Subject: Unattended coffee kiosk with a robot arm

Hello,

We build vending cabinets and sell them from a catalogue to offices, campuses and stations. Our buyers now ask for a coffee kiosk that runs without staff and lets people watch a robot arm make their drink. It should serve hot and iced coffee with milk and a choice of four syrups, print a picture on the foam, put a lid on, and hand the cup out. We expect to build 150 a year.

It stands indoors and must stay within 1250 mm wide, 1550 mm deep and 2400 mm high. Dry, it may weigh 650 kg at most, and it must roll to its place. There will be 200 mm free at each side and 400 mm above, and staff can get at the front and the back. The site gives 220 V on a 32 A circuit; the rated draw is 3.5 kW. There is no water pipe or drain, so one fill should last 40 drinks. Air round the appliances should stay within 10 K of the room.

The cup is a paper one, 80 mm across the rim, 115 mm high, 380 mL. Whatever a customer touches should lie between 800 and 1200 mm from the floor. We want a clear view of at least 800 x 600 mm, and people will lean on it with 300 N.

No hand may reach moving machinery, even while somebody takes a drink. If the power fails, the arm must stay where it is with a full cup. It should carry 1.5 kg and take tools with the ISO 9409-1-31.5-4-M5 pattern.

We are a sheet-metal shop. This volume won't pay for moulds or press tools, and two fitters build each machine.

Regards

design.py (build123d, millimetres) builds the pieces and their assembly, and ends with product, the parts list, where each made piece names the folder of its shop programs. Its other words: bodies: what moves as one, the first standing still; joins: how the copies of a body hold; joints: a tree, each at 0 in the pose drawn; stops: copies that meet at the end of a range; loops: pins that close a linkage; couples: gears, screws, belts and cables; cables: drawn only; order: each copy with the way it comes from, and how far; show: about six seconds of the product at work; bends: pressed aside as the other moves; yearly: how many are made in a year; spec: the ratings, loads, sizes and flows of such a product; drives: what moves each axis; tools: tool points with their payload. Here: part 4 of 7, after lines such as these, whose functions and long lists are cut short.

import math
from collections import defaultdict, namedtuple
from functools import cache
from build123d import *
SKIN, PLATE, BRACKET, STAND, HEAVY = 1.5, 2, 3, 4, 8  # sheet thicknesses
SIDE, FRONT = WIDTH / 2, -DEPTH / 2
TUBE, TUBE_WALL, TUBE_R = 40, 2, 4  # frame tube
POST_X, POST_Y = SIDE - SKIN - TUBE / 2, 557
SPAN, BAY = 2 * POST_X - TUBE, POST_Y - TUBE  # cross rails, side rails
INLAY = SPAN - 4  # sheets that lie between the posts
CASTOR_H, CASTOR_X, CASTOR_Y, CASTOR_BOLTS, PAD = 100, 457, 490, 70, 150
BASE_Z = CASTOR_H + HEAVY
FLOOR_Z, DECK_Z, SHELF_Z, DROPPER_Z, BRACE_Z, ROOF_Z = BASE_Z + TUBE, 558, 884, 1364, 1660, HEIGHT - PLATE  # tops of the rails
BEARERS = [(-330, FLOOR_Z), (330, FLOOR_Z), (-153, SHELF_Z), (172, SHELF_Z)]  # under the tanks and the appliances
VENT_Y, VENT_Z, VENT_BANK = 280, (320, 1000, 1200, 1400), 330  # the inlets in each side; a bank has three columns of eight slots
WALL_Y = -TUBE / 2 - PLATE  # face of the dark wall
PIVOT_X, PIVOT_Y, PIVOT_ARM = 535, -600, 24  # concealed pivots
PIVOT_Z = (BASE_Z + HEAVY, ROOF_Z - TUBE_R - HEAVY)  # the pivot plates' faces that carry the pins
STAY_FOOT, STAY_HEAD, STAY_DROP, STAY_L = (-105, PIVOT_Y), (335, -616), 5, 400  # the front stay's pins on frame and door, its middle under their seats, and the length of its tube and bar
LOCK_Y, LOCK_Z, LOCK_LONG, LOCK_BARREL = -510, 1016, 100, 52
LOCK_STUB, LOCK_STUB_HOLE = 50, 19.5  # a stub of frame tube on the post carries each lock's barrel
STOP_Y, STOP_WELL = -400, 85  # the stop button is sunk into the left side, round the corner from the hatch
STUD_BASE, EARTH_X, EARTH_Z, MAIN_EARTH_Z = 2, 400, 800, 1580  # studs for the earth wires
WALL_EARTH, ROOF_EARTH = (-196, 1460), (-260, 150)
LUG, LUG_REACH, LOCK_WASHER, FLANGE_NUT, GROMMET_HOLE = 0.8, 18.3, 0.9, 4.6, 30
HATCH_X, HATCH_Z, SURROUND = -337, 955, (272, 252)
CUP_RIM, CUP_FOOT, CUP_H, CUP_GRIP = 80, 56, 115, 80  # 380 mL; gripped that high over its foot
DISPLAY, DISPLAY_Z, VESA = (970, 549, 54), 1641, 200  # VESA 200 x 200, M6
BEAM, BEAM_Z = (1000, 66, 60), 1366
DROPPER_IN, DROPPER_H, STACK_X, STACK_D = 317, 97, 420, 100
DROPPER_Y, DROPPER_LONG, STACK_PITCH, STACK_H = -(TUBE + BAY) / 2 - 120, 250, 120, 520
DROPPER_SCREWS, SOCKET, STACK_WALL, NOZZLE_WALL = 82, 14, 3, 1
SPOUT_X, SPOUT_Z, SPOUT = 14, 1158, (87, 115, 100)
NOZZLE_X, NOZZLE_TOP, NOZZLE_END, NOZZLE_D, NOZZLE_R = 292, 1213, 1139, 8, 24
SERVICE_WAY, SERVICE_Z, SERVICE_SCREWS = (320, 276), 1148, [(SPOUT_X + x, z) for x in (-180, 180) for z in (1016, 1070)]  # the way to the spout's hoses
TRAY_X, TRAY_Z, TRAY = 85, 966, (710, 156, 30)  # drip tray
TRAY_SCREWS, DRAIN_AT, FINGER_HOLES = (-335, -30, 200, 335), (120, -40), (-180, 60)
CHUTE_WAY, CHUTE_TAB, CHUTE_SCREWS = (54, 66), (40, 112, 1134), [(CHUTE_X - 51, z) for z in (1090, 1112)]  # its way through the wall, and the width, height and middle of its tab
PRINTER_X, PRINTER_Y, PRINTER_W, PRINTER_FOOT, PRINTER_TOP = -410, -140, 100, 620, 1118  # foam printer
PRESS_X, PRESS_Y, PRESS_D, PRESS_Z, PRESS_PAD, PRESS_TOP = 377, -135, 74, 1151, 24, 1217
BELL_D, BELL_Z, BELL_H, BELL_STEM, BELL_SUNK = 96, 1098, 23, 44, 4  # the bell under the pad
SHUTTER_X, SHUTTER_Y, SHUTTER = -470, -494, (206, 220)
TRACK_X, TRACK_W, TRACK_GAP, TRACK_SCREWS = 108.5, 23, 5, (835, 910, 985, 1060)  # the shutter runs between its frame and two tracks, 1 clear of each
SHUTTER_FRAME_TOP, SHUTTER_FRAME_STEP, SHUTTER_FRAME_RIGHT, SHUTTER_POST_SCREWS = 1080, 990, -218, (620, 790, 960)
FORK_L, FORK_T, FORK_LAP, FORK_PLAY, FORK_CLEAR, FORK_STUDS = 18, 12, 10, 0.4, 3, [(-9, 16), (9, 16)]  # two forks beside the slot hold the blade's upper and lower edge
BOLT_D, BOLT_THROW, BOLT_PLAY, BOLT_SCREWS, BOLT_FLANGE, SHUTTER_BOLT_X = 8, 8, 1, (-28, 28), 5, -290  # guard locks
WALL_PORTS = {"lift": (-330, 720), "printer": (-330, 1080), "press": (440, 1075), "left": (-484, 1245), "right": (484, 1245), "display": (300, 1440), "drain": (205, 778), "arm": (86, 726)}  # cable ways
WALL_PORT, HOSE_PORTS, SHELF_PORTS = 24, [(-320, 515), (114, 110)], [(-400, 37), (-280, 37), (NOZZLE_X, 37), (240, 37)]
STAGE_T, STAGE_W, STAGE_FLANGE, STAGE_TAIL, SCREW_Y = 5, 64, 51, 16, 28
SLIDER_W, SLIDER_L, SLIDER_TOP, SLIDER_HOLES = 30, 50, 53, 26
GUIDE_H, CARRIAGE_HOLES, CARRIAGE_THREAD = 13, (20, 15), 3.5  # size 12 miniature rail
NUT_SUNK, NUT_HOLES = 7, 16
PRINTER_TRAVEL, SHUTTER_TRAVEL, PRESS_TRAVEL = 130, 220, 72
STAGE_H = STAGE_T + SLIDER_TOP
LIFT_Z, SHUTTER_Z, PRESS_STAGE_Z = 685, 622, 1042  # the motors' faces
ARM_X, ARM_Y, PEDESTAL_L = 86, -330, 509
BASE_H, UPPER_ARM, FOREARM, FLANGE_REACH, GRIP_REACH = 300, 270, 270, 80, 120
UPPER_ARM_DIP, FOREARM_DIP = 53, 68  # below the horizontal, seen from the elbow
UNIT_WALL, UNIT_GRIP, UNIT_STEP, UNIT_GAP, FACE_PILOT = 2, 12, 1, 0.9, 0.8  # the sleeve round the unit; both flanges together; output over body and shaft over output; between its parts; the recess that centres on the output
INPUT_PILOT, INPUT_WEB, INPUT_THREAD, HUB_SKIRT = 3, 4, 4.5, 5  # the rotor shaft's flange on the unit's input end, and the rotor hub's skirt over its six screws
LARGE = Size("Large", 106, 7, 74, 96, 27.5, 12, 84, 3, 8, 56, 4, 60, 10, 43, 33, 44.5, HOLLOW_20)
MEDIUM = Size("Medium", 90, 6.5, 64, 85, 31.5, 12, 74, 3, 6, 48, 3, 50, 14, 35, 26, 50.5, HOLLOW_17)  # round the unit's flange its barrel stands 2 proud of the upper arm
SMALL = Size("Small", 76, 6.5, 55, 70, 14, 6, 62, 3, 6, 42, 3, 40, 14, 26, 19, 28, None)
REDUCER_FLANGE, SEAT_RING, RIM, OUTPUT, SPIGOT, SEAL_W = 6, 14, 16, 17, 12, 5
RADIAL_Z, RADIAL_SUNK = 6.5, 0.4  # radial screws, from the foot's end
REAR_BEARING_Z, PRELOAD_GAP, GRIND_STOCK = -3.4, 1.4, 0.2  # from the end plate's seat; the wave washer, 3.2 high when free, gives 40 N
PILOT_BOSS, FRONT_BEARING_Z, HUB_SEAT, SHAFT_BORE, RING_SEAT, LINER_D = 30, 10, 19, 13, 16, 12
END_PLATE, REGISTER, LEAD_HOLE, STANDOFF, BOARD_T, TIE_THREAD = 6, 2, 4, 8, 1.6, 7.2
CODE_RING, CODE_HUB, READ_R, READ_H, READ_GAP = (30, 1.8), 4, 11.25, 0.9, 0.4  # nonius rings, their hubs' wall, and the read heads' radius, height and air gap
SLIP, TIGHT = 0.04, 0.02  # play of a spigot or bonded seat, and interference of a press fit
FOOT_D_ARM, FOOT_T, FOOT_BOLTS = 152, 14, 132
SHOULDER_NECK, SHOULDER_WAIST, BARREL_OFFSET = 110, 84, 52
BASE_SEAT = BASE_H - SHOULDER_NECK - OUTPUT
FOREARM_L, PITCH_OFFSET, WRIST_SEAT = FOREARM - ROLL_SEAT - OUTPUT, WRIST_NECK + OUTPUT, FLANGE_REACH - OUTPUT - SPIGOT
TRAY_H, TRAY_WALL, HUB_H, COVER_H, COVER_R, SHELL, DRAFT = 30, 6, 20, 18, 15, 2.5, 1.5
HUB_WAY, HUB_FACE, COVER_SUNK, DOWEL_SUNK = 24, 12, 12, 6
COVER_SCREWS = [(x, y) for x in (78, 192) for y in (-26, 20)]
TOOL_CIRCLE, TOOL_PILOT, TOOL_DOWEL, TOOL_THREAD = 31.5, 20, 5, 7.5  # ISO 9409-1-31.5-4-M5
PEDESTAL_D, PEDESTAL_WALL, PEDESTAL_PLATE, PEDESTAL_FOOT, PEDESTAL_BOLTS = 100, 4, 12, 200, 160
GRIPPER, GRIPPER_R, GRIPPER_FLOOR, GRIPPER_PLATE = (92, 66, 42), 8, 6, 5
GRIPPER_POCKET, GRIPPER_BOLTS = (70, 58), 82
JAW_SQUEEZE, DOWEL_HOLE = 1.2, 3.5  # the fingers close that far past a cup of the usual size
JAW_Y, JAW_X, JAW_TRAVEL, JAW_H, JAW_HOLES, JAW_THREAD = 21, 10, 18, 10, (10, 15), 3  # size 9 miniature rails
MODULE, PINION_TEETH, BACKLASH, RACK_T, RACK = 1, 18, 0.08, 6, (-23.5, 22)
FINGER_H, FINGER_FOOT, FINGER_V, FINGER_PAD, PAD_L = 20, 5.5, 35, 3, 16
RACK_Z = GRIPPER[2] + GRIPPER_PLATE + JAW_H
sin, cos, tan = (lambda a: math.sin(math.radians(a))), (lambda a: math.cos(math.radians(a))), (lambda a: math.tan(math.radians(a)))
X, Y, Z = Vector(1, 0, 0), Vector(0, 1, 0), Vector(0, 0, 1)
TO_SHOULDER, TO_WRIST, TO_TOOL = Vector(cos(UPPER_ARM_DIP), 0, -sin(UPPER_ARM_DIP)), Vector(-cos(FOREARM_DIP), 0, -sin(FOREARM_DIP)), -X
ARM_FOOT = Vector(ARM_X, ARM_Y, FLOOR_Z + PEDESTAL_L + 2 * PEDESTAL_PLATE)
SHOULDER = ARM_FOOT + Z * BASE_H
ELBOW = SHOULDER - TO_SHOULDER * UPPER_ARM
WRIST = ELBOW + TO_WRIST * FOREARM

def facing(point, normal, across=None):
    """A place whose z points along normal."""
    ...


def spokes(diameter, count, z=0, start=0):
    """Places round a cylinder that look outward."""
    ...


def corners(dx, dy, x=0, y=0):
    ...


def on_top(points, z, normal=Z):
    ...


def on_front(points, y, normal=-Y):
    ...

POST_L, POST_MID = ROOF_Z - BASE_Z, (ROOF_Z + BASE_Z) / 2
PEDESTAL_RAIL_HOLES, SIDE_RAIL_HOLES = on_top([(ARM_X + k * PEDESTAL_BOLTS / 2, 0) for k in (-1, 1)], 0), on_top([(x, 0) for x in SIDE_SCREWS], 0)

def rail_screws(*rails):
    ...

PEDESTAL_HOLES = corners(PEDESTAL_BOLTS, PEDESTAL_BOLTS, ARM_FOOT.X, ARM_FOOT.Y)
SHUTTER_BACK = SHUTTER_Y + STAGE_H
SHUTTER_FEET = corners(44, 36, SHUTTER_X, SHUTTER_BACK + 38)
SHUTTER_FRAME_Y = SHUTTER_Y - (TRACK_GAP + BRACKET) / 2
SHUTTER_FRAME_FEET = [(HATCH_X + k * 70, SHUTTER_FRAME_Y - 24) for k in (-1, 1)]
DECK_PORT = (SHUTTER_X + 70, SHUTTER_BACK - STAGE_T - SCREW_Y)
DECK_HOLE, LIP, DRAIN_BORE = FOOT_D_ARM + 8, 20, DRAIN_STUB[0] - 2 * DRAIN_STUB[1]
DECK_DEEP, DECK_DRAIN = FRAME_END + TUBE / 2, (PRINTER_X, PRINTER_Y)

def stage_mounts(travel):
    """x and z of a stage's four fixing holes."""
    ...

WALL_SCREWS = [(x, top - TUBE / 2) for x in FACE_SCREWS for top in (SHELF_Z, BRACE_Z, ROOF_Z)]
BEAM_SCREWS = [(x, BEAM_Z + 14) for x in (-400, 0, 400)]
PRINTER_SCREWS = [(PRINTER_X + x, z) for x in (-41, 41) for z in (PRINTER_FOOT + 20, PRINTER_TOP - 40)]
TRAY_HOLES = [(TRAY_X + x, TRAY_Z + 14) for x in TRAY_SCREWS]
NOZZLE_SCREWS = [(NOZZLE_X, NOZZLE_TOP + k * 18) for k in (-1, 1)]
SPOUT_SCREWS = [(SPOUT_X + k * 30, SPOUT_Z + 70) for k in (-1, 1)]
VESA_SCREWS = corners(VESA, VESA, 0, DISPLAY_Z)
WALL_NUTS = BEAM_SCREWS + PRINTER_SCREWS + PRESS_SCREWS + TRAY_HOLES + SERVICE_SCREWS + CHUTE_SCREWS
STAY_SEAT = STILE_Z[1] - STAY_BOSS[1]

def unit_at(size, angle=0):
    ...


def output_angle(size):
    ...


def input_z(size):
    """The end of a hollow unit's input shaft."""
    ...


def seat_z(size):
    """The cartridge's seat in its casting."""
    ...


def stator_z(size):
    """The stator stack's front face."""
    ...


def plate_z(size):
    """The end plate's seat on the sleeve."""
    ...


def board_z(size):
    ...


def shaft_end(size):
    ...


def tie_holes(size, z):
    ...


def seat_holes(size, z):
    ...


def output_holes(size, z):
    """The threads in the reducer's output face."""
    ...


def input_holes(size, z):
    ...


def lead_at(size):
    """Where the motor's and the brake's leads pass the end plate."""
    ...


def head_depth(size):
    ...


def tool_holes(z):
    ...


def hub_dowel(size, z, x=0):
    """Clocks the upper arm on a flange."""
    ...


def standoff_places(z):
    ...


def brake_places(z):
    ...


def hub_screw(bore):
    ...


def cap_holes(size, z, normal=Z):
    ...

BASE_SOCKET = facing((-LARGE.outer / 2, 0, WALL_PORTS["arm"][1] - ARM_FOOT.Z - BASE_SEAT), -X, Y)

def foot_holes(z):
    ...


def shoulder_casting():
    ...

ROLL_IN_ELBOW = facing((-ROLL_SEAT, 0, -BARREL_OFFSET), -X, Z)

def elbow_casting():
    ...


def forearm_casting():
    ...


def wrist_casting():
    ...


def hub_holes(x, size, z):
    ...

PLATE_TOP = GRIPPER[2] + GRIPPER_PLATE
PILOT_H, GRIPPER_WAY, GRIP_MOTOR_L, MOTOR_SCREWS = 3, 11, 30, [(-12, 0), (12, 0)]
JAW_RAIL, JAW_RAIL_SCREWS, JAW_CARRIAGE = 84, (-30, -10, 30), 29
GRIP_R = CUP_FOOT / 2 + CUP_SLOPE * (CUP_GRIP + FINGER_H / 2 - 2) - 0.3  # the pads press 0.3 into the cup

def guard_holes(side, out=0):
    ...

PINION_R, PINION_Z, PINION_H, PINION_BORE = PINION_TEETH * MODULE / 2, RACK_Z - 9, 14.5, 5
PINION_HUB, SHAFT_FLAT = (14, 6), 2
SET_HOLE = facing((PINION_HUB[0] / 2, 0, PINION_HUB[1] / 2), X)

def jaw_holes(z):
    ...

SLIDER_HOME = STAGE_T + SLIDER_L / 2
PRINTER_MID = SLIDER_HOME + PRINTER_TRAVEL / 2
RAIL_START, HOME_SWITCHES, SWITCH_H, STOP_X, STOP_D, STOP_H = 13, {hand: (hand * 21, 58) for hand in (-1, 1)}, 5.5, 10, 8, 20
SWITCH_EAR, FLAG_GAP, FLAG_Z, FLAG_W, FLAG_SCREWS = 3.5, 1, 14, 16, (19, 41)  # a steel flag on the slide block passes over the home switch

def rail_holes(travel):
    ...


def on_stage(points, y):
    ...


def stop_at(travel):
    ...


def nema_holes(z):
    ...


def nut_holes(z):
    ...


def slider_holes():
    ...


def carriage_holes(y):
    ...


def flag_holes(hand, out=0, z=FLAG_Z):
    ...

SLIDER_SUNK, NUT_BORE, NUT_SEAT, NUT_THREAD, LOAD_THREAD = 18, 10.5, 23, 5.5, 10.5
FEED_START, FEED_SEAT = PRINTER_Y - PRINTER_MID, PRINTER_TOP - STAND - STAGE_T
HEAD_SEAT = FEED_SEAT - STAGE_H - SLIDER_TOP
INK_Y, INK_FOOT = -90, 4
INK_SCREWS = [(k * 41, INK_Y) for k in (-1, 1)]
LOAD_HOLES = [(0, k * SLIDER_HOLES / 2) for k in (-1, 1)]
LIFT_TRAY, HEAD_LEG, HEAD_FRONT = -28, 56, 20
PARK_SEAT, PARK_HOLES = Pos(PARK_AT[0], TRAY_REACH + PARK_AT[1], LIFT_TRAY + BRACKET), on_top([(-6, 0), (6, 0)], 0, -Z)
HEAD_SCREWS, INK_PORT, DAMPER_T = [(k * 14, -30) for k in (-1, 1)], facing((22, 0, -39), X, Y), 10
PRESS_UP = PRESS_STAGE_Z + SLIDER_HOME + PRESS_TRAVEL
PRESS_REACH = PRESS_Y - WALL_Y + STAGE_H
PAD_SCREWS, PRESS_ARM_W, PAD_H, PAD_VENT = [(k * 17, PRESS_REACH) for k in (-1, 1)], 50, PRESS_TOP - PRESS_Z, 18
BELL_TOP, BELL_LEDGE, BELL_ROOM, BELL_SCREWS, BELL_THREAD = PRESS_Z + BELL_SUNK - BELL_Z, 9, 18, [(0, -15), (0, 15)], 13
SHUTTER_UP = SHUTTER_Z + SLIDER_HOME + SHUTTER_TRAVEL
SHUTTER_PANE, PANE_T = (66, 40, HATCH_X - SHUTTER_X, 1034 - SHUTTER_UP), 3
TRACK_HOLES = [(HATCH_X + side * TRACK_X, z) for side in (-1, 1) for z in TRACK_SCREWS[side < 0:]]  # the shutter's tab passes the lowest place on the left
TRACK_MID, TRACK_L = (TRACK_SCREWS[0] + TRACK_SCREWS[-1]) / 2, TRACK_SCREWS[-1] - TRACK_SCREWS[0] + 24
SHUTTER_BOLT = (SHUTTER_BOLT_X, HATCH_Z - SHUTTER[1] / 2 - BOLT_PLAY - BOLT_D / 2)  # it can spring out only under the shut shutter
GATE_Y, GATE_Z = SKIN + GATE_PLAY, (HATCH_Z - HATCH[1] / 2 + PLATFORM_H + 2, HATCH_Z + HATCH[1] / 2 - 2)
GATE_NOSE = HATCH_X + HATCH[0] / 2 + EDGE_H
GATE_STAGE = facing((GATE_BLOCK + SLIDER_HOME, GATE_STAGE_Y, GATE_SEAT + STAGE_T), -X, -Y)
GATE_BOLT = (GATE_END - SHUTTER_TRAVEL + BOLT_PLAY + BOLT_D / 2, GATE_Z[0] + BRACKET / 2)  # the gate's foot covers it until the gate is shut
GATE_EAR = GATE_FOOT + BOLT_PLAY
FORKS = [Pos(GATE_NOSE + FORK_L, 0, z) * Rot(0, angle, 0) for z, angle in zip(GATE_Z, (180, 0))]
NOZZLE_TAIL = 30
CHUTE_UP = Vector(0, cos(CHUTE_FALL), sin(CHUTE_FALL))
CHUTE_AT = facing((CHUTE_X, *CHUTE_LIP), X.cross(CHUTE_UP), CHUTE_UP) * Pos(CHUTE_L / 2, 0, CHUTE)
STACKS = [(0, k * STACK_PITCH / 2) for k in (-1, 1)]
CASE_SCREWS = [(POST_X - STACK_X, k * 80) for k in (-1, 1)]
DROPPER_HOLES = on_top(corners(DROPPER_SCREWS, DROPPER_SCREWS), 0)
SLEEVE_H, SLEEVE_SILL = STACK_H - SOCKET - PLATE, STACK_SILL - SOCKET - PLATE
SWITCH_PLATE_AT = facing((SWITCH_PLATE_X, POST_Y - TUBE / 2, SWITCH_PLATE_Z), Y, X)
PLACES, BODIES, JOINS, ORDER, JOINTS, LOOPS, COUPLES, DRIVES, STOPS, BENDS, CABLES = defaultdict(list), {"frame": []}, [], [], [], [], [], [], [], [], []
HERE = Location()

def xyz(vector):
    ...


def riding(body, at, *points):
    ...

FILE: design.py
class Bench:
    """Fits copies to one body, in the coordinates at, and notes the steps."""

    def __init__(self, body="frame", at=HERE, steps=ORDER):
        self.body, self.at, self.steps = body, at, steps

    def on(self, body):
        return Bench(body, self.at, self.steps)

    def within(self, at):
        return Bench(self.body, self.at * at, self.steps)

    def point(self, point):
        return (self.at * Pos(point)).position

    def way(self, way):
        return self.point(way) - self.at.position

    def copy(self, piece, at=HERE):
        PLACES[piece].append(self.at * at)
        name = f"{piece}-{len(PLACES[piece])}"
        BODIES.setdefault(self.body, []).append(name)
        return name

    def step(self, names, *moves, **more):
        """moves: the way out of its place."""
        moves = [self.way(move) for move in moves]
        way = {"path": [xyz(move) for move in moves]} if len(moves) > 1 else {"from": xyz(moves[0].normalized()), "travel": round(moves[0].length)} if moves else {}
        self.steps.append({"put": names, **way, **more})

    def put(self, piece, at=HERE, *moves, join=None, to=()):
        name = self.copy(piece, at)
        self.step([name], *moves)
        JOINS.extend([name, other, join] for other in ([to] if isinstance(to, str) else to))
        return name

    def each(self, piece, places, travel=40, join=None, to=None, then=(), **more):
        """Copies that each come in along their own z, after the moves then; those that come the same way share a step."""
        ways = defaultdict(list)
        for at in places:
            ways[tuple(xyz(Plane(at).z_dir))].append(self.copy(piece, at))
        for way, names in ways.items():
            self.step(names, Vector(way) * travel, *then, **more)
        names = [name for names in ways.values() for name in names]
        JOINS.extend([name, to, join] for name in names if join)
        return names

    def group(self, name):
        """A bench beside this one; fit() brings what was built there."""
        aside = Bench(self.body, self.at, [])
        aside.name = name
        return aside

    def fit(self, group, *moves):
        self.steps.append({"group": group.name, "steps": group.steps})
        self.step(["@" + group.name], *moves)

    def joint(self, name, kind, moves, at, axis, limits=None, **more):
        JOINTS.append({"name": name, "type": kind, "on": self.body, "moves": moves, "at": xyz(self.point(at)), "axis": xyz(self.way(axis)), **({"range": list(limits)} if limits else {}), **more})


def screw(kind, d, length):
    """Machine screws in the arm, the stages, the pivots and the castors are set with medium threadlocker."""
    return {"cap": f"Cap screw M{d}x{length}", "button": f"Button screw M{d}x{length}", "sunk": f"Countersunk screw M{d}x{length}", "tapping": f"Tapping screw {d}x{length}"}[kind]


def lifted(places, height):
    return [at * Pos(0, 0, height) for at in places]


SHEET_SCREW = screw("tapping", 4.2, 13)
ORIGIN = (0, 0, 0)
shop, LUGS, CROSS_RAILS, POSTS = Bench(), {}, {}, {}
LEFT_RIGHT = [(i, j) for i in (-1, 1) for j in (-1, 1)]


def weld_stud(bench, at, metal):
    """Returns the seat on the stud's base."""
    bench.each("Weld stud", [at], 30, "weld", metal)
    return bench.at * at * Pos(0, 0, STUD_BASE)


def fit_lug(bench, name, seat):
    """After coating, on a seat that was masked; the lug points along the seat's x."""
    for piece, z in (("Earth lug", 0), ("Lock washer M4", LUG), ("Nut M4", LUG + LOCK_WASHER)):
        bench.each(piece, [bench.at.inverse() * seat * Pos(0, 0, z)], 30)
    LUGS[name] = riding(bench.body, seat, (LUG_REACH, 0, 2), (LUG_REACH + 40, 0, 2))


def earth_bolt(bench, name, at, sheet=PLATE):
    """A screw of its own through a panel; the teeth of its first nut cut through the coat."""
    bench.each(screw("button", 4, 16), [at * facing((0, 0, -sheet), -Z)])
    bench.each("Serrated nut M4", [at], 30)
    fit_lug(bench, name, bench.at * at * Pos(0, 0, FLANGE_NUT))


def weld_frame():
    """MIG welded in a jig; the side panels are stitch welded, and all is coated as one."""
    upright = lambda x, y, out: facing((x, y + out * TUBE / 2, POST_MID), Y * out, Z)
    sides, seats = {}, {}
    for side in (-1, 1):
        x = side * POST_X
        ladder = sides[side] = shop.group("left side" if side < 0 else "right side")
        ladder.posts = {0: ladder.put("Post", upright(x, 0, 1))}
        for end, levels in ((-1, (FLOOR_Z, DECK_Z, DROPPER_Z, ROOF_Z)), (1, (FLOOR_Z, SHELF_Z, ROOF_Z))):
            rails = [ladder.put("Side rail", Pos(x, end * (BAY + TUBE) / 2, top) * Rot(0, 0, 90), X * side * 60, join="weld", to=ladder.posts[0]) for top in levels]
            ladder.posts[end] = ladder.put("Post", upright(x, end * POST_Y, end), Y * end * 60, join="weld", to=rails)
            turned = {(1, 1): Rot(0, 0, 0), (-1, -1): Rot(0, 0, 180), (1, -1): Rot(180, 0, 0), (-1, 1): Rot(0, 180, 0)}[side, end]
            ladder.put("Castor pad", Pos(side * CASTOR_X, end * CASTOR_Y, CASTOR_H + HEAVY / 2) * turned, -Z * 30, join="weld", to=rails[0])
            if side > 0:
                for z in (PIVOT_Z[0] - HEAVY / 2, PIVOT_Z[1] + HEAVY / 2):
                    ladder.put("Pivot plate", Pos(PIVOT_X, -end * PIVOT_Y, z) * Rot(0, 0, 90 + 90 * end), Y * end * 40, join="weld", to=ladder.posts[end])
                seats[end] = weld_stud(ladder, facing((x, end * (POST_Y - TUBE / 2), EARTH_Z), Y * -end, -Z), ladder.posts[end])
    seats["frame"] = weld_stud(sides[-1], facing((-POST_X, TUBE / 2, MAIN_EARTH_Z), Y, Z), sides[-1].posts[0])
    shop.fit(sides[-1])
    joints = []
    for end, levels in ((-1, (FLOOR_Z, DECK_Z, ROOF_Z)), (0, (FLOOR_Z, DECK_Z, SHELF_Z, BRACE_Z, ROOF_Z)), (1, (FLOOR_Z, SHELF_Z, ROOF_Z))):
        for top in levels:
            CROSS_RAILS[end, top] = shop.put("Cross rail", Pos(0, end * POST_Y, top), X * 60, join="weld", to=sides[-1].posts[end])
            joints.append((CROSS_RAILS[end, top], sides[1].posts[end]))
    for x, top in BEARERS:
        shop.put("Side rail", Pos(x, (BAY + TUBE) / 2, top) * Rot(0, 0, 90), Z * 60, X * 900, join="weld", to=[CROSS_RAILS[end, top] for end in (0, 1)])
    for k in (-1, 1):
        there = shop.within(Pos(0, ARM_Y + k * PEDESTAL_BOLTS / 2, FLOOR_Z))
        rail = there.put("Pedestal rail", HERE, X * 60, join="weld", to="Side rail-1")
        there.each("Crush sleeve", lifted(PEDESTAL_RAIL_HOLES, -TUBE), 60, "weld", rail)
        joints.append((rail, "Side rail-8"))
    for end in (-1, 1):
        shop.put("Pivot plate", Pos(STAY_FOOT[0], -end * STAY_FOOT[1], STAY_SEAT + HEAVY / 2) * Rot(0, 0, 90 + 90 * end), Y * end * 40, join="weld", to=CROSS_RAILS[end, ROOF_Z])
    shop.fit(sides[1], X * 200)
    JOINS.extend([*pair, "weld"] for pair in joints)
    for side, piece in ((-1, "Left panel"), (1, "Right panel")):
        shop.put(piece, Pos(side * SIDE, 0, 0) * Rot(0, 0, 90 * side), X * side * 60, join="weld", to=list(sides[side].posts.values()))
    POSTS.update({(side, end): post for side, ladder in sides.items() for end, post in ladder.posts.items()})
    for end in (-1, 1):  # a mandrel through the panel's lock hole places it for welding
        shop.put("Lock support", facing((-SPAN / 2, end * (POST_Y - (TUBE + LOCK_STUB) / 2), LOCK_Z), X, Y * end), X * 100, Y * end * 200, join="weld", to=POSTS[-1, end])
    shop.put("Switch plate", SWITCH_PLATE_AT, -X * 60, Y * 200, join="weld", to=POSTS[1, 1])
    for side, panel in ((-1, "Left panel-1"), (1, "Right panel-1")):
        shop.each("Vent screen", [facing((side * (SIDE - SKIN), VENT_Y, z), X * -side, Y) for z in VENT_Z], 300, "magnet", panel, then=[Y * 600])
    for name, seat in seats.items():
        fit_lug(shop, name, seat)
    for side, end in LEFT_RIGHT:
        castor = shop.within(Pos(side * CASTOR_X, end * CASTOR_Y, CASTOR_H) * Rot(0, 0, 90 - 90 * side))
        castor.put("Castor", HERE, -Z * 120)
        castor.each(screw("button", 8, 16), on_top(corners(CASTOR_BOLTS, CASTOR_BOLTS), -6, -Z), 110)


def fit_inlays():
    shop.put("Floor", Pos(0, 0, FLOOR_Z), -Y * 1200)
    shop.each(SHEET_SCREW, on_top(rail_screws(-POST_Y, 0, POST_Y), FLOOR_Z + PLATE))
    pedestal = shop.within(Pos(ARM_X, ARM_Y, FLOOR_Z)).group("pedestal")
    foot = pedestal.put("Pedestal foot")
    tube = pedestal.put("Pedestal tube", Pos(0, 0, PEDESTAL_PLATE), Z * 40, join="weld", to=foot)
    pedestal.put("Pedestal top", Pos(0, 0, PEDESTAL_PLATE + PEDESTAL_L), Z * 40, join="weld", to=tube)
    shop.fit(pedestal, Z * 1900)
    shop.each(screw("cap", 8, 65), on_top(PEDESTAL_HOLES, FLOOR_Z + PEDESTAL_PLATE), 80)
    shop.each("Locking nut M8", on_top(PEDESTAL_HOLES, BASE_Z, -Z))
    pan = shop.within(Pos(0, 0, DECK_Z)).group("deck")
    deck = pan.put("Deck")
    for side in (-1, 1):  # TIG welded watertight
        pan.put("Deck end", Pos(side * (INLAY / 2 - 2), (TUBE - DECK_DEEP) / 2, SKIN), X * side * 20, join="weld", to=deck)
    pan.each("Drain stub", on_top([DECK_DRAIN], 0, -Z), 30, "weld", deck)
    shop.fit(pan, Z * 135, -Y * 700)
    shop.each(SHEET_SCREW, on_top(rail_screws(-POST_Y, 0), DECK_Z + SKIN))
    for angle in (0, 180):  # bedded in sealant
        shop.put("Deck collar", Pos(ARM_X, ARM_Y, DECK_Z + SKIN) * Rot(0, 0, angle + 90), X * (-100 if angle == 0 else 100), join="glue", to=deck)
    wall = shop.group("wall")
    wall.put("Wall", Pos(0, WALL_Y, 0))
    wall.each("Clinch nut M4", on_front(WALL_NUTS, WALL_Y + PLATE, Y), 20, "press", "Wall-1")
    shop.fit(wall, -Y * 3, Z * 1450)
    shop.each(SHEET_SCREW, on_front(WALL_SCREWS, WALL_Y))
    earth_bolt(shop, "wall", facing((WALL_EARTH[0], WALL_Y + PLATE, WALL_EARTH[1]), Y, Z))
    shop.each("Grommet", on_front(WALL_PORTS.values(), WALL_Y), 700, "snap", "Wall-1")
    shop.each("Thin grommet", on_top([DECK_PORT], DECK_Z + SKIN), 100, "snap", deck, then=[-Y * 400])
    shop.put("Shelf", Pos(0, 0, SHELF_Z), Z * 35, Y * 700)
    shop.each(SHEET_SCREW, on_top(rail_screws(0, POST_Y), SHELF_Z + PLATE))
    shop.each("Grommet", on_top(HOSE_PORTS + SHELF_PORTS, SHELF_Z + PLATE), 60, "snap", "Shelf-1", then=[Y * 700])


def build_stage(bench, name, kind, travel, position, hung=False):
    """Builds a screw stage with its slide block at position along the travel, and returns the bench on that block."""
    slide, rotor, middle = bench.on(name), bench.on(name + " screw"), SLIDER_HOME + position
    bench.put(f"{kind} stage base", HERE, *([Y * 30] if hung else []))
    if hung:
        bench.each(screw("button", 4, 12), on_stage([(k * SLIDER_HOLES / 2, PRINTER_MID) for k in (-1, 1)], 0))
    carriage, hand = slide.copy(f"{kind} carriage", Pos(0, 0, middle)), LEAD_SIDE[name]
    bench.step([bench.copy(f"{kind} rail", Pos(0, 0, RAIL_START)), carriage], Y * 60)
    free = [z for z in rail_holes(travel) if abs(z - middle) > 21]
    bench.each(screw("cap", 3, 8), on_stage([(0, z) for z in sorted({*free[::2], free[-1]})], 3.5))
    bench.put("Home switch", on_stage([HOME_SWITCHES[hand]], 0)[0], Y * 30)
    bench.each(screw("button", 3, 8), on_stage([HOME_SWITCHES[hand]], SWITCH_EAR))
    motor, spindle = bench.copy(f"{kind} stepper", Pos(0, SCREW_Y, 0) * Rot(0, 0, 90 - 90 * hand)), rotor.copy(f"{kind} lead screw", Pos(0, SCREW_Y, 0))
    bench.step([motor, spindle], -Z * (travel + 70))
    bench.each(screw("sunk", 3, 8), nema_holes(STAGE_T), 12, **({} if position else {"aside": {carriage: xyz(bench.way(Z * 40))}}))
    slide = slide.within(Pos(0, 0, middle))
    slider = slide.put("Slide block", HERE, Z * (travel + 70))
    slide.each(screw("cap", 3, 25), carriage_holes(SLIDER_TOP - SLIDER_SUNK), 50)
    nut = slide.put(f"{kind} lead nut", Pos(0, SCREW_Y, SLIDER_L / 2 - NUT_SUNK), Z * (travel + 40))
    slide.each(screw("cap", 3, 8), nut_holes(SLIDER_L / 2 - NUT_SUNK + 3.5), 20)
    slide.put("Home flag", Pos(0, 0, FLAG_Z) * Rot(0, 90 - 90 * hand, 0), X * hand * 40)
    slide.each(screw("button", 3, 6), flag_holes(hand, SKIN))
    stop, *_ = [bench.each(piece, on_stage([stop_at(travel)], y))[0] for piece, y in (("Spacer M4x20", 0), ("Lock washer M4", STOP_H), (screw("cap", 4, 25), STOP_H + LOCK_WASHER))]
    bench.joint(name, "slide", name, (0, GUIDE_H, middle), Z, (-position, travel - position), **({"after": {"shutter bolt": BOLT_THROW}} if name == "shutter" else {}))
    bench.joint(name + " screw", "hinge", name + " screw", (0, SCREW_Y, 0), Z)
    COUPLES.append({"follows": name + " screw", "drive": name, "ratio": -360 / 8, "between": [spindle, nut], "unit": True})
    STOPS.extend([{"joint": name, "at": -position, "between": [slider, f"{kind} stage base-{len(PLACES[kind + ' stage base'])}"]}, {"joint": name, "at": travel - position, "between": [slider, stop]}])
    DRIVES.append({"joint": name, "by": [motor, spindle], "rated": 60, "peak": 60, "speed": 80})
    STAGES[name] = bench
    return slide


STAGES, LEAD_SIDE = {}, {"printer lift": -1, "printer feed": 1, "printer scan": 1, "lid press": -1, "shutter": -1, "gate": -1}
UPRIGHT_STAGE = Rot(0, 0, 180)  # travels up, its block to the front


def mount_stage(bench, at, name, kind, travel, position, first=(), then=()):
    """Builds a stage aside and screws it on; returns the bench on its slide block."""
    stage = bench.within(at)
    aside = stage.group(name + " stage")
    slide = build_stage(aside, name, kind, travel, position)
    stage.fit(aside, *first, Y * 80, *then)
    stage.each(screw("button", 4, 10), on_stage(stage_mounts(travel), 0), 60, then=then)
    return Bench(name, slide.at, bench.steps)


def load_on(slide, piece, thickness):
    """Screws a piece to an upright stage's slide block."""
    front = slide.within(Pos(0, SLIDER_TOP, 0) * UPRIGHT_STAGE)
    front.put(piece, HERE, -Y * 40)
    front.each(screw("button", 4, 12), on_front(LOAD_HOLES, -thickness))
    return front


def fit_printer():
    printer = shop.group("foam printer")
    frame = printer.within(Pos(PRINTER_X, WALL_Y, 0))
    frame.put("Printer frame")
    lift = mount_stage(printer, Pos(PRINTER_X, WALL_Y - STAND - STAGE_T, LIFT_Z) * UPRIGHT_STAGE, "printer lift", "Printer", PRINTER_TRAVEL, 0)
    tray = load_on(lift, "Cup tray", BRACKET).within(PARK_SEAT)
    tray.put("Capping station", HERE, Z * 10, -Y * 120)
    tray.each(screw("button", 4, 12), lifted(PARK_HOLES, BRACKET))
    feed = mount_stage(printer, facing((PRINTER_X, FEED_START, FEED_SEAT), Y, X), "printer feed", "Printer", PRINTER_TRAVEL, PRINTER_TRAVEL / 2)
    scan = build_stage(Bench(feed.body, facing((PRINTER_X - PRINTER_MID, PRINTER_Y, FEED_SEAT - STAGE_H), X, -Y), printer.steps), "printer scan", "Printer", PRINTER_TRAVEL, PRINTER_TRAVEL / 2, hung=True)
    head = Bench(scan.body, Pos(PRINTER_X, PRINTER_Y, HEAD_SEAT), printer.steps)
    head.put("Head bracket", HERE, -Z * 30)
    head.each(screw("button", 4, 12), on_top([(z, 0) for _, z in LOAD_HOLES], -BRACKET, -Z))
    name = head.put("Print head", HERE, Y * 5, -Z * 70)
    head.each("Ink damper", [INK_PORT], 30, "press", name)
    head.each(screw("button", 4, 12), on_front(HEAD_SCREWS, -HEAD_FRONT))
    frame.put("Ink reservoir", Pos(0, INK_Y, PRINTER_TOP), Z * 30)
    frame.each(screw("button", 4, 8), on_top(INK_SCREWS, PRINTER_TOP + INK_FOOT))
    shop.fit(printer, -Y * 30, X * 100, -Y * 700)
    shop.each(screw("button", 4, 10), on_front(PRINTER_SCREWS, WALL_Y - STAND))

def fit_stations():
    wall = shop.within(Pos(0, WALL_Y, 0))
    beam = wall.group("beam")
    name = beam.put("Beam", Pos(0, 0, BEAM_Z))
    beam.put("Light strip", facing((0, -30, BEAM_Z - SKIN), -Z, X), X * 1000, join="glue", to=name)
    wall.fit(beam, -Y * 700)
    wall.each(screw("button", 4, 6), on_front(BEAM_SCREWS, -SKIN))
    wall.put("Display", Pos(0, 0, DISPLAY_Z), -Y * 5, Z * 700)
    wall.each(screw("button", 6, 12), on_front(VESA_SCREWS, PLATE, Y))
    panel = wall.group("service panel")
    panel.put("Service panel")
    panel.put("Spout", Pos(SPOUT_X, -PLATE, SPOUT_Z), -Y * 40)
    panel.each(screw("button", 4, 10), on_front(SPOUT_SCREWS, 0, Y))
    wall.fit(panel, -Y * 700)
    wall.each("Thumb screw M4x8", on_front(SERVICE_SCREWS, -PLATE))
    fit_printer()
    slide = wall.group("ice chute")
    name = Bench(steps=slide.steps).put("Ice chute", CHUTE_AT)
    slide.put("Chute tab", HERE, -X * 30, join="weld", to=name)
    wall.fit(slide, CHUTE_UP * -100, -Y * 700)
    wall.each("Thumb screw M4x8", on_front(CHUTE_SCREWS, -BRACKET))
    tray = wall.within(Pos(TRAY_X, 0, TRAY_Z)).group("drip tray")
    name = tray.put("Drip tray")
    for side in (-1, 1):  # TIG welded watertight
        tray.put("Tray end", Pos(side * (TRAY[0] / 2 - 2), 0, 0), X * side * 20, join="weld", to=name)
    wall.fit(tray, -Y * 700)
    wall.each(screw("button", 4, 6), on_front(TRAY_HOLES, -SKIN))
    wall.each("Drain outlet", [Pos(TRAY_X + DRAIN_AT[0], DRAIN_AT[1], TRAY_Z - TRAY[2] + SKIN)], 70, "snap", "Drip tray-1", then=[-Y * 700])
    wall.put("Drip grid", Pos(TRAY_X, 0, TRAY_Z), Z * (TRAY[2] + 2), -Y * 700, join="rests", to="Drip tray-1")
    nozzle = wall.within(Pos(NOZZLE_X, 0, NOZZLE_TOP))
    syrup = nozzle.group("syrup nozzle")
    name = syrup.put("Syrup nozzle")
    syrup.put("Nozzle flange", facing(ORIGIN, -Y, Z), Y * 50, join="weld", to=name)
    nozzle.fit(syrup, -Y * 700)
    wall.each(screw("button", 4, 6), on_front(NOZZLE_SCREWS, PLATE, Y))
    nozzle.put("Syrup manifold", Pos(0, NOZZLE_TAIL, 0), Y * 40, join="crimp", to=name)

    press = mount_stage(shop, Pos(PRESS_X, WALL_Y - STAGE_T, PRESS_STAGE_Z) * UPRIGHT_STAGE, "lid press", "Press", PRESS_TRAVEL, PRESS_TRAVEL)
    press = load_on(press, "Press arm", STAND)
    ram = press.within(Pos(0, PRESS_REACH, -PRESS_UP)).group("press ram")
    ram.put("Press pad", Pos(0, 0, PRESS_Z))
    ram.put("Press bell", Pos(0, 0, BELL_Z), -Z * 30)
    ram.each(screw("sunk", 4, 50), on_top(BELL_SCREWS, BELL_Z + BELL_ROOM, -Z), 80)
    press.fit(ram, -Z * 30, -Y * 100)
    press.each(screw("button", 4, 12), on_top(PAD_SCREWS, PRESS_TOP + STAND - PRESS_UP))

    for side, kind in ((-1, "Cup"), (1, "Lid")):
        there = shop.within(Pos(side * STACK_X, DROPPER_Y, DROPPER_Z) * Rot(0, 0, 90 - 90 * side))
        case = there.group(f"{kind.lower()} droppers")
        case.put("Dropper case")
        units = []
        for k, stack in enumerate(STACKS, 1):
            unit, name = case.within(Pos(*stack)), f"{kind.lower()} dropper {k}"
            parts = [unit.copy(f"{kind} dropper"), unit.on(name).copy(f"{kind} dropper ring")]
            unit.step(parts, -Z * 150)
            unit.each(screw("button", 4, 10), lifted(DROPPER_HOLES, PLATE))
            unit.joint(name, "hinge", name, (0, 0, -40), Z, (0, 60))
            DRIVES.append({"joint": name, "by": parts, "rated": 1, "peak": 2, "speed": 90})
            units.append(parts[0])
        there.fit(case, Z * 2, -X * 60, Z * 800)
        there.each(SHEET_SCREW, on_top(CASE_SCREWS, PLATE), then=[-X * 36, Z * 700])
        for k, (stack, unit) in list(enumerate(zip(STACKS, units), 1))[::-side]:  # half a turn of its sleeve opens a tube, which is filled where it stands
            shop.put("Stack tube", there.at * Pos(*stack, -SOCKET), Z * (SOCKET + 8), -Y * 500, join="rests", to=unit)
            sleeve = f"{kind.lower()} sleeve {k}"
            there.on(sleeve).put("Stack sleeve", Pos(*stack, PLATE) * Rot(0, 0, 180), Z * 700)
            there.joint(sleeve, "hinge", sleeve, (*stack, PLATE + SLEEVE_SILL / 2), Z, lifts_off=True)


def fit_guard_lock(bench, name, drawn_back):
    """The bench lies on the sheet that the lock is screwed to."""
    parts = [bench.copy("Guard lock"), bench.on(name).copy("Guard bolt", Pos(0, 0, drawn_back))]
    bench.step(parts, Z * 30)
    bench.each(screw("button", 4, 8), on_top([(x, 0) for x in BOLT_SCREWS], BOLT_FLANGE), 60)
    ends = (-drawn_back, BOLT_THROW - drawn_back)
    bench.joint(name, "slide", name, ORIGIN, Z, ends, **({"after": {"gate": SHUTTER_TRAVEL}} if drawn_back else {}))
    STOPS.extend({"joint": name, "at": end, "between": parts[::-1]} for end in ends)
    DRIVES.append({"joint": name, "by": parts, "rated": 10, "peak": 10, "speed": 80})
    GUARD_LOCKS[name] = bench


GUARD_LOCKS = {}


def fit_shutter_drive():
    drive = shop.group("shutter drive")
    drive.put("Shutter stand", Pos(SHUTTER_X, SHUTTER_BACK, DECK_Z + SKIN))
    mount_stage(drive, Pos(SHUTTER_X, SHUTTER_BACK - STAGE_T, SHUTTER_Z) * UPRIGHT_STAGE, "shutter", "Shutter", SHUTTER_TRAVEL, SHUTTER_TRAVEL)
    shop.fit(drive, Z * 30, X * 20, -Y * 300)
    shop.each(SHEET_SCREW, on_top(SHUTTER_FEET, DECK_Z + SKIN + STAND), then=[Z * 620, X * 100, -Y * 400])


def fit_shutter():
    hatch = shop.group("shutter frame")  # stacked up on the bench, with the frame lying on its face
    frame = hatch.within(Pos(0, SHUTTER_FRAME_Y, 0))
    frame.put("Shutter frame")
    fit_guard_lock(frame.within(facing((SHUTTER_BOLT[0], -BRACKET, SHUTTER_BOLT[1]), -Y, X)), "shutter bolt", 0)
    slide = shop.on("shutter").within(Pos(SHUTTER_X, SHUTTER_Y, SHUTTER_UP))
    blade = slide.group("shutter")
    name = blade.put("Shutter")
    pane = blade.put("Shutter pane", facing((SHUTTER_PANE[2], 0, SHUTTER_PANE[3]), Y, X), Y * 30, join="glue", to=name)
    blade.put("Shutter inlay", facing((SHUTTER_PANE[2], 0, SHUTTER_PANE[3]), -Y, X), -Y * 30, join="glue", to=pane)
    blade.put("Shutter edge", Pos(HATCH_X - SHUTTER_X, -BRACKET / 2, HATCH_Z + SHUTTER[1] / 2 - SHUTTER_UP), Z * 30, join="glue", to=name)
    hatch.fit(blade, Y * 40)
    frame.each("Spacer M4x5", on_front(TRACK_HOLES, 0, Y))
    for side in (-1, 1):
        frame.put("Shutter track", Pos(HATCH_X, TRACK_GAP, TRACK_MID) * Rot(0, 90 - 90 * side, 0), Y * 40)
    frame.each(screw("button", 4, 12), on_front(TRACK_HOLES, -BRACKET))
    shop.fit(hatch, -Y * 2, Z * (LIP + 2), -Y * 300)
    shop.each(SHEET_SCREW, [facing((BRACKET - SPAN / 2, -POST_Y, z), X) for z in SHUTTER_POST_SCREWS], then=[-Y * 200])
    shop.each(SHEET_SCREW, on_top(SHUTTER_FRAME_FEET, DECK_Z + SKIN + BRACKET), then=[-Y * 200])
    slide.each(screw("sunk", 4, 12), on_front(LOAD_HOLES, -BRACKET), 200)


def fit_stop():
    stop = shop.within(facing((-SIDE, STOP_Y, LOCK_Z), -X, Z))
    stop.put("Stop station", HERE, Z * 100)
    stop.each("Stop station nut", [facing((0, 0, -SKIN), -Z)], 90, then=[-Y * 300])


def fit_gate(door):
    slide = mount_stage(door, GATE_STAGE, "gate", "Shutter", SHUTTER_TRAVEL, 0, first=[Y * 5, -Z * 50], then=[Y * 20, -X * 200])
    for fork in FORKS:
        door.put("Gate guide", fork, Y * 30, -X * 200)
        door.each("Locking nut M4", [fork * at for at in on_front(FORK_STUDS, SKIN + FORK_T, Y)], 20, then=[-X * 200])
    leaf = door.on("gate")
    name = leaf.put("Gate", HERE, X * 40, Z * 30, Y * 150)
    leaf.put("Gate edge", facing((GATE_NOSE, GATE_Y + BRACKET / 2, sum(GATE_Z) / 2), -X, Z), -X * 30, join="glue", to=name)
    slide.each(screw("button", 4, 12), lifted(slider_holes(), BRACKET))
    fit_guard_lock(door.within(facing((GATE_BOLT[0], GATE_EAR + BRACKET, GATE_BOLT[1]), Y, X)), "gate bolt", BOLT_THROW)


# ---------------------------------------------------------------- the arm
Axle = namedtuple("Axle", "name size ratio at out stator output limits rated peak speed brake")
AT_J1 = facing(ARM_FOOT + Z * BASE_SEAT, Z, -Y)
AT_J2 = facing(SHOULDER - Y * BARREL_OFFSET, -Y, Z)
AT_J3 = facing(ELBOW - Y * BARREL_OFFSET, -Y, -TO_WRIST)
AT_J4 = AT_J3 * ROLL_IN_ELBOW
AT_J5 = facing(WRIST - Y * PITCH_OFFSET, Y, TO_WRIST)
AT_J6 = facing(WRIST + TO_TOOL * WRIST_SEAT, TO_TOOL, Y)
AT_UPPER_ARM = facing(ELBOW - Y * (BARREL_OFFSET + OUTPUT), -Y, TO_SHOULDER)
AT_TOOL = AT_J6 * Pos(0, 0, OUTPUT + SPIGOT)
CUP_AT = WRIST + TO_TOOL * (FLANGE_REACH + GRIP_REACH)
SWING = 90
LEAN, FOLD, NOD = 90 - UPPER_ARM_DIP, UPPER_ARM_DIP + FOREARM_DIP, FOREARM_DIP
AXLES = [
    Axle("J1", LARGE, 80, AT_J1, AT_J1, "frame", "shoulder", (-170 - SWING, 170 - SWING), 26, 56, 300, False),
    Axle("J2", LARGE, 160, AT_J2, facing(AT_J2.position, -Y, TO_SHOULDER), "shoulder", "upper arm", (-110 - LEAN, 110 - LEAN), 48, 110, 150, True),
    Axle("J3", MEDIUM, 80, AT_J3, facing(AT_J3.position, -Y, TO_SHOULDER), "elbow", "upper arm", (-130 - FOLD, 130 - FOLD), 22, 43, 285, True),
    Axle("J4", SMALL, 100, AT_J4, AT_J4, "elbow", "forearm", (-185, 185), 5.4, 16, 300, False),
    Axle("J5", SMALL, 100, AT_J5, facing(AT_J5.position, Y, TO_TOOL), "forearm", "wrist", (-125 - NOD, 125 - NOD), 5.4, 16, 300, False),
    Axle("J6", SMALL, 50, AT_J6, AT_J6, "wrist", "flange", (-360, 360), 3.7, 12, 600, False)]
FLANGES = {"J1": "Waist flange", "J2": "Shoulder flange", "J3": "Elbow flange", "J4": "Wrist flange", "J5": "Wrist flange", "J6": "Tool flange"}


def fit_cartridge(steps, axle):
    """Builds a joint's cartridge aside, slides it into its casting and bolts it. The wrist's open units need the maker's bearings and lip seal."""
    size, kind, label = axle.size, axle.size.name, axle.name
    reducer = "Wrist" if label in ("J4", "J5") else label
    link = Bench(axle.stator, axle.at, steps)
    fixed = link.group(f"{label} cartridge")
    output, rotor = Bench(axle.output, axle.out, fixed.steps), fixed.on(f"{label} rotor")
    flexspline = output.copy(f"{reducer} reducer output", unit_at(size, output_angle(size)))
    wave = rotor.copy(f"{reducer} wave generator", unit_at(size))
    fixed.step([fixed.copy(f"{reducer} reducer housing", unit_at(size, 180 / size.bolts)), flexspline] + ([wave] if size.unit else []))

    def bearing(bench, z, way):
        """Pressed on by its inner ring, with the shaft's other end on the anvil; its housing slides over it later."""
        outer, inner = bench.copy("Bearing outer ring", Pos(0, 0, z)), bench.on(rotor.body).copy("Bearing inner ring", Pos(0, 0, z))
        bench.step([outer, inner], way * 20)
        JOINS.append([inner, shaft, "press"])
        return outer

    def encoder_ring(bench, piece, bore, way=-Z):
        hub = bench.group(f"{label} {piece.lower()}")
        hub.put(piece)
        hub.each("Set screw M3x4", lifted(hub_screw(bore), -SLIP / 2))
        bench.fit(hub, way * 20)

    def fit_flange():
        front = output.group(f"{label} flange")
        flange = front.put(FLANGES[label])
        if axle.output == "upper arm":
            front.each("Dowel", hub_dowel(size, OUTPUT + SPIGOT - DOWEL_SUNK), 20, "press", flange)
        tube = front.put(f"{kind} cable tube", HERE, -Z * 30, join="glue", to=flange)
        front.put(f"{kind} cable liner", HERE, Z * 140, join="glue", to=tube)
        output.fit(front, Z * 140)
        output.each(screw("cap", size.out_bolt, 12 if size.unit else 14), output_holes(size, OUTPUT + SPIGOT - head_depth(size)))
        return flange

    if size.unit:
        fit_flange()

    spindle = rotor.group(f"{label} rotor")
    shaft = spindle.put(f"{kind} rotor shaft")
    spindle.put("Tube bush", Pos(0, 0, shaft_end(size)), -Z * 20, join="press", to=shaft)
    if size.unit:
        rotor.fit(spindle, -Z * 130)
        rotor.each(screw("cap", 3, 8), input_holes(size, input_z(size) - INPUT_WEB), 80)
        carrier = rotor.group(f"{label} magnets")
        hub = carrier.put(f"{kind} rotor hub")
        magnets = carrier.put(f"{kind} motor rotor", Pos(0, 0, stator_z(size)), -Z * 30, join="glue", to=hub)
        rotor.fit(carrier, -Z * 80)
        JOINS.append([hub, shaft, "glue"])  # retaining compound
    else:
        spindle.step([wave], Z * 40)
        JOINS.append([wave, shaft, "press"])
        magnets = spindle.put(f"{kind} motor rotor", Pos(0, 0, stator_z(size)), -Z * 60, join="glue", to=shaft)
        front_ring = bearing(spindle.on(axle.output), FRONT_BEARING_Z, Z)
        rotor.fit(spindle, -Z * 130)

    motor = fixed.group(f"{label} stator")
    sleeve = motor.put(f"{kind} motor sleeve")
    stator = motor.copy(f"{kind} stator", Pos(0, 0, stator_z(size)))
    motor.step([stator, *(motor.copy(f"{kind} winding", Pos(0, 0, z)) for z in (stator_z(size), stator_z(size) - size.stack - 4))], -Z * 50)
    JOINS.append([stator, sleeve, "glue"])
    fixed.fit(motor, -Z * 90)
    if not size.unit:
        bearing(fixed, plate_z(size) + REAR_BEARING_Z, -Z)

    rear = fixed.within(Pos(0, 0, plate_z(size))).group(f"{label} end plate")
    plate = rear.put(f"{kind} end plate")
    rear.put("Lead sleeve", Pos(lead_at(size)), -Z * 20, join="glue", to=plate)
    if not size.unit:
        rear.put("Wave washer", Pos(0, 0, REAR_BEARING_Z - PRELOAD_GAP), Z * 20)
    if axle.brake:
        disc = rear.on(rotor.body).copy("Brake disc", Pos(0, 0, REGISTER))
        rear.step([rear.copy("Brake", Pos(0, 0, REGISTER)), disc], Z * 30)
        rear.each(screw("cap", 3, 12), brake_places(-END_PLATE))
        JOINS.append([disc, shaft, "glue"])  # retaining compound
    fixed.fit(rear, -Z * 60)
    fixed.each(screw("cap", 3, 12 if size.unit else 40), tie_holes(size, plate_z(size) - END_PLATE), 60)
    if not size.unit:
        JOINS.append([front_ring, fit_flange(), "glue"])  # retaining compound
    encoder_ring(rotor.within(Pos(0, 0, board_z(size) + READ_H + READ_GAP)), "Motor encoder ring", RING_SEAT)
    fixed.each("Standoff M3x8", standoff_places(plate_z(size) - END_PLATE))
    fixed.put("Drive board", facing((0, 0, board_z(size)), -Z, X), -Z * 30)
    fixed.each(screw("button", 3, 6), standoff_places(board_z(size) - BOARD_T))
    encoder_ring(output.within(facing((0, 0, board_z(size) - BOARD_T - READ_H - READ_GAP), -Z, X)), "Output encoder ring", LINER_D, Z)

    link.fit(fixed, Z * 140)
    if size.unit:
        link.each(screw("cap", size.bolt, 18), seat_holes(size, seat_z(size) + UNIT_GRIP))
    else:
        link.each(screw("cap", size.bolt, 12), seat_holes(size, REDUCER_FLANGE))
        link.put(f"{kind} lip seal", Pos(0, 0, RIM - SEAL_W), Z * 30, join="press", to=HOUSINGS[label])
    parent, child = (axle.output, axle.stator) if label == "J3" else (axle.stator, axle.output)
    link.on(parent).joint(label, "hinge", child, (0, 0, OUTPUT), Z, axle.limits)
    link.joint(rotor.body, "hinge", rotor.body, ORIGIN, Z)
    COUPLES.append({"follows": rotor.body, "drive": label, "ratio": axle.ratio if label == "J3" else -axle.ratio, "between": [wave, flexspline], "unit": True})
    DRIVES.append({"joint": label, "by": [stator, magnets], "rated": axle.rated, "peak": axle.peak, "speed": axle.speed, "brake": axle.brake})


HOUSINGS = {"J1": "Base-1", "J2": "Shoulder-1", "J3": "Elbow-1", "J4": "Elbow-1", "J5": "Forearm-1", "J6": "Wrist-1"}


def fit_link(steps, axle, piece, casting):
    """Sets a casting's foot on the flange before it, and fits its own cartridge and cap."""
    link, foot = Bench(axle.stator, axle.at, steps), casting.mouths[-1]
    link.put(piece, HERE, X * 40)
    link.each(screw("sunk", 4, 25 if foot.size is LARGE else 16), [foot.at * at for at in spokes(foot.size.outer - 2 * RADIAL_SUNK, foot.size.out_bolts, -RADIAL_Z, 180 / foot.size.out_bolts)], 26 if foot.size is LARGE else 17)
    fit_cartridge(steps, axle)
    fit_cap(link, casting.mouths[1])


def fit_cap(link, mouth):
    rear = link.within(mouth.at)
    rear.put(f"{mouth.size.name} cap", HERE, Z * 30)
    rear.each(screw("button", 3, 10), cap_holes(mouth.size, 4))


def fit_gripper(steps):
    hand = Bench("flange", AT_TOOL, steps)
    hand.put("Dowel", Pos(0, TOOL_CIRCLE / 2, -7), Z * 20)
    hand.put("Gripper body", HERE, Z * 30)
    hand.each(screw("cap", 5, 12), tool_holes(GRIPPER_FLOOR), 60)
    front = hand.group("gripper drive")
    front.put("Gripper plate")
    motor, shaft = front.copy("Gripper motor", Pos(0, 0, GRIPPER[2])), front.on("pinion").copy("Gripper motor shaft", Pos(0, 0, GRIPPER[2]))
    front.step([motor, shaft], -Z * 40)
    front.each(screw("sunk", 3, 8), on_top(MOTOR_SCREWS, PLATE_TOP))
    pinion = front.on("pinion").put("Pinion", Pos(0, 0, PINION_Z), Z * 20)
    front.on("pinion").each("Set screw M3x4", [Pos(SHAFT_FLAT + 4 - PINION_HUB[0] / 2, 0, PINION_Z) * SET_HOLE], 50)
    jaws = [("grip", Rot(0, 0, 0)), ("second finger", Rot(0, 0, 180))]
    carriages = []
    for body, turned in jaws:
        side, seat = front.within(turned), facing((0, JAW_Y, PLATE_TOP), X, Y)
        carriages.append(side.on(body).copy("Jaw carriage", seat * Pos(0, 0, JAW_X)))
        side.step([side.copy("Jaw rail", seat * Pos(0, 0, -JAW_RAIL / 2)), carriages[-1]], Z * 30)
        side.each(screw("cap", 3, 8), on_top([(x, JAW_Y) for x in JAW_RAIL_SCREWS], PLATE_TOP + 3))
    hand.fit(front, Z * 50)
    hand.each(screw("cap", 4, 12), on_top([(k * GRIPPER_BOLTS / 2, 0) for k in (-1, 1)], PLATE_TOP))
    racks = [hand.within(turned).on(body).put("Rack", Pos(0, 0, RACK_Z), Z * 30) for body, turned in jaws]
    for body, turned in jaws:
        jaw = hand.within(turned).on(body)
        finger = jaw.put("Finger", HERE, Z * 30)
        jaw.each(screw("cap", 3, 14), jaw_holes(RACK_Z + RACK_T + FINGER_FOOT), 30)
        for side in (-1, 1):
            out = Vector(cos(FINGER_V), 0, side * sin(FINGER_V))
            jaw.put("Finger pad", facing(Z * GRIP_REACH + out * (GRIP_R + FINGER_PAD), -out, Y.cross(out)), out * -15, join="glue", to=finger)
        hand.within(turned).joint(body, "slide", body, (JAW_X, JAW_Y, RACK_Z), X, (-JAW_SQUEEZE, JAW_TRAVEL))
    for (body, turned), carriage in zip(jaws, carriages):
        side = hand.within(turned)
        guard = side.put("Guard", HERE, Y * 40)
        side.each(screw("button", 3, 6), guard_holes(1, SHELL))
        STOPS.extend([{"joint": body, "at": JAW_TRAVEL, "between": [carriage, guard]}, {"joint": body, "at": -JAW_SQUEEZE, "between": ["Finger-1", "Finger-2"]}])
    hand.joint("pinion", "hinge", "pinion", (0, 0, PINION_Z), Z)
    COUPLES.append({"follows": "pinion", "drive": "grip", "ratio": -math.degrees(1 / PINION_R), "between": [pinion, racks[0]]})
    COUPLES.append({"follows": "second finger", "drive": "pinion", "ratio": -math.radians(PINION_R), "between": [racks[1], pinion]})
    DRIVES.append({"joint": "grip", "by": [motor, shaft], "rated": 28, "peak": 40, "speed": 25})


def fit_arm():
    arm = shop.group("arm")
    j1, j2, j3, j4, j5, j6 = AXLES
    arm.put("Base", AT_J1)
    arm.each("Base connector", [AT_J1 * BASE_SOCKET])
    fit_cartridge(arm.steps, j1)
    fit_link(arm.steps, j2, "Shoulder", shoulder_casting())
    upper = Bench("upper arm", AT_UPPER_ARM, arm.steps)
    upper.put("Upper arm", HERE, Z * 40)
    upper.each(screw("cap", 4, 16), hub_holes(UPPER_ARM, LARGE, HUB_H))
    elbow = Bench("elbow", AT_J3, arm.steps).group("elbow")
    elbow.put("Elbow")
    fit_cartridge(elbow.steps, j3)
    fit_cartridge(elbow.steps, j4)
    fit_cap(elbow, elbow_casting().mouths[1])
    upper.fit(elbow, -Z * 40)
    upper.each(screw("cap", 4, 16), hub_holes(0, MEDIUM, HUB_H))
    upper.put("Arm cover", Pos(0, 0, TRAY_H), Z * 40)
    upper.each(screw("tapping", 3.5, 16), on_top(COVER_SCREWS, COVER_SUNK, -Z))
    fit_link(arm.steps, j5, "Forearm", forearm_casting())
    fit_link(arm.steps, j6, "Wrist", wrist_casting())
    fit_gripper(arm.steps)
    Bench("flange", steps=arm.steps).put("Cup", Pos(CUP_AT - Z * CUP_GRIP), Z * 130)
    shop.fit(arm, Z * 5, X * 60, -Y * 600)
    for hole in foot_holes(FOOT_T - 2):
        shop.within(Pos(ARM_FOOT)).put(screw("cap", 8, 22), hole, Z * 40, X * hole.position.X, -Y * 600)
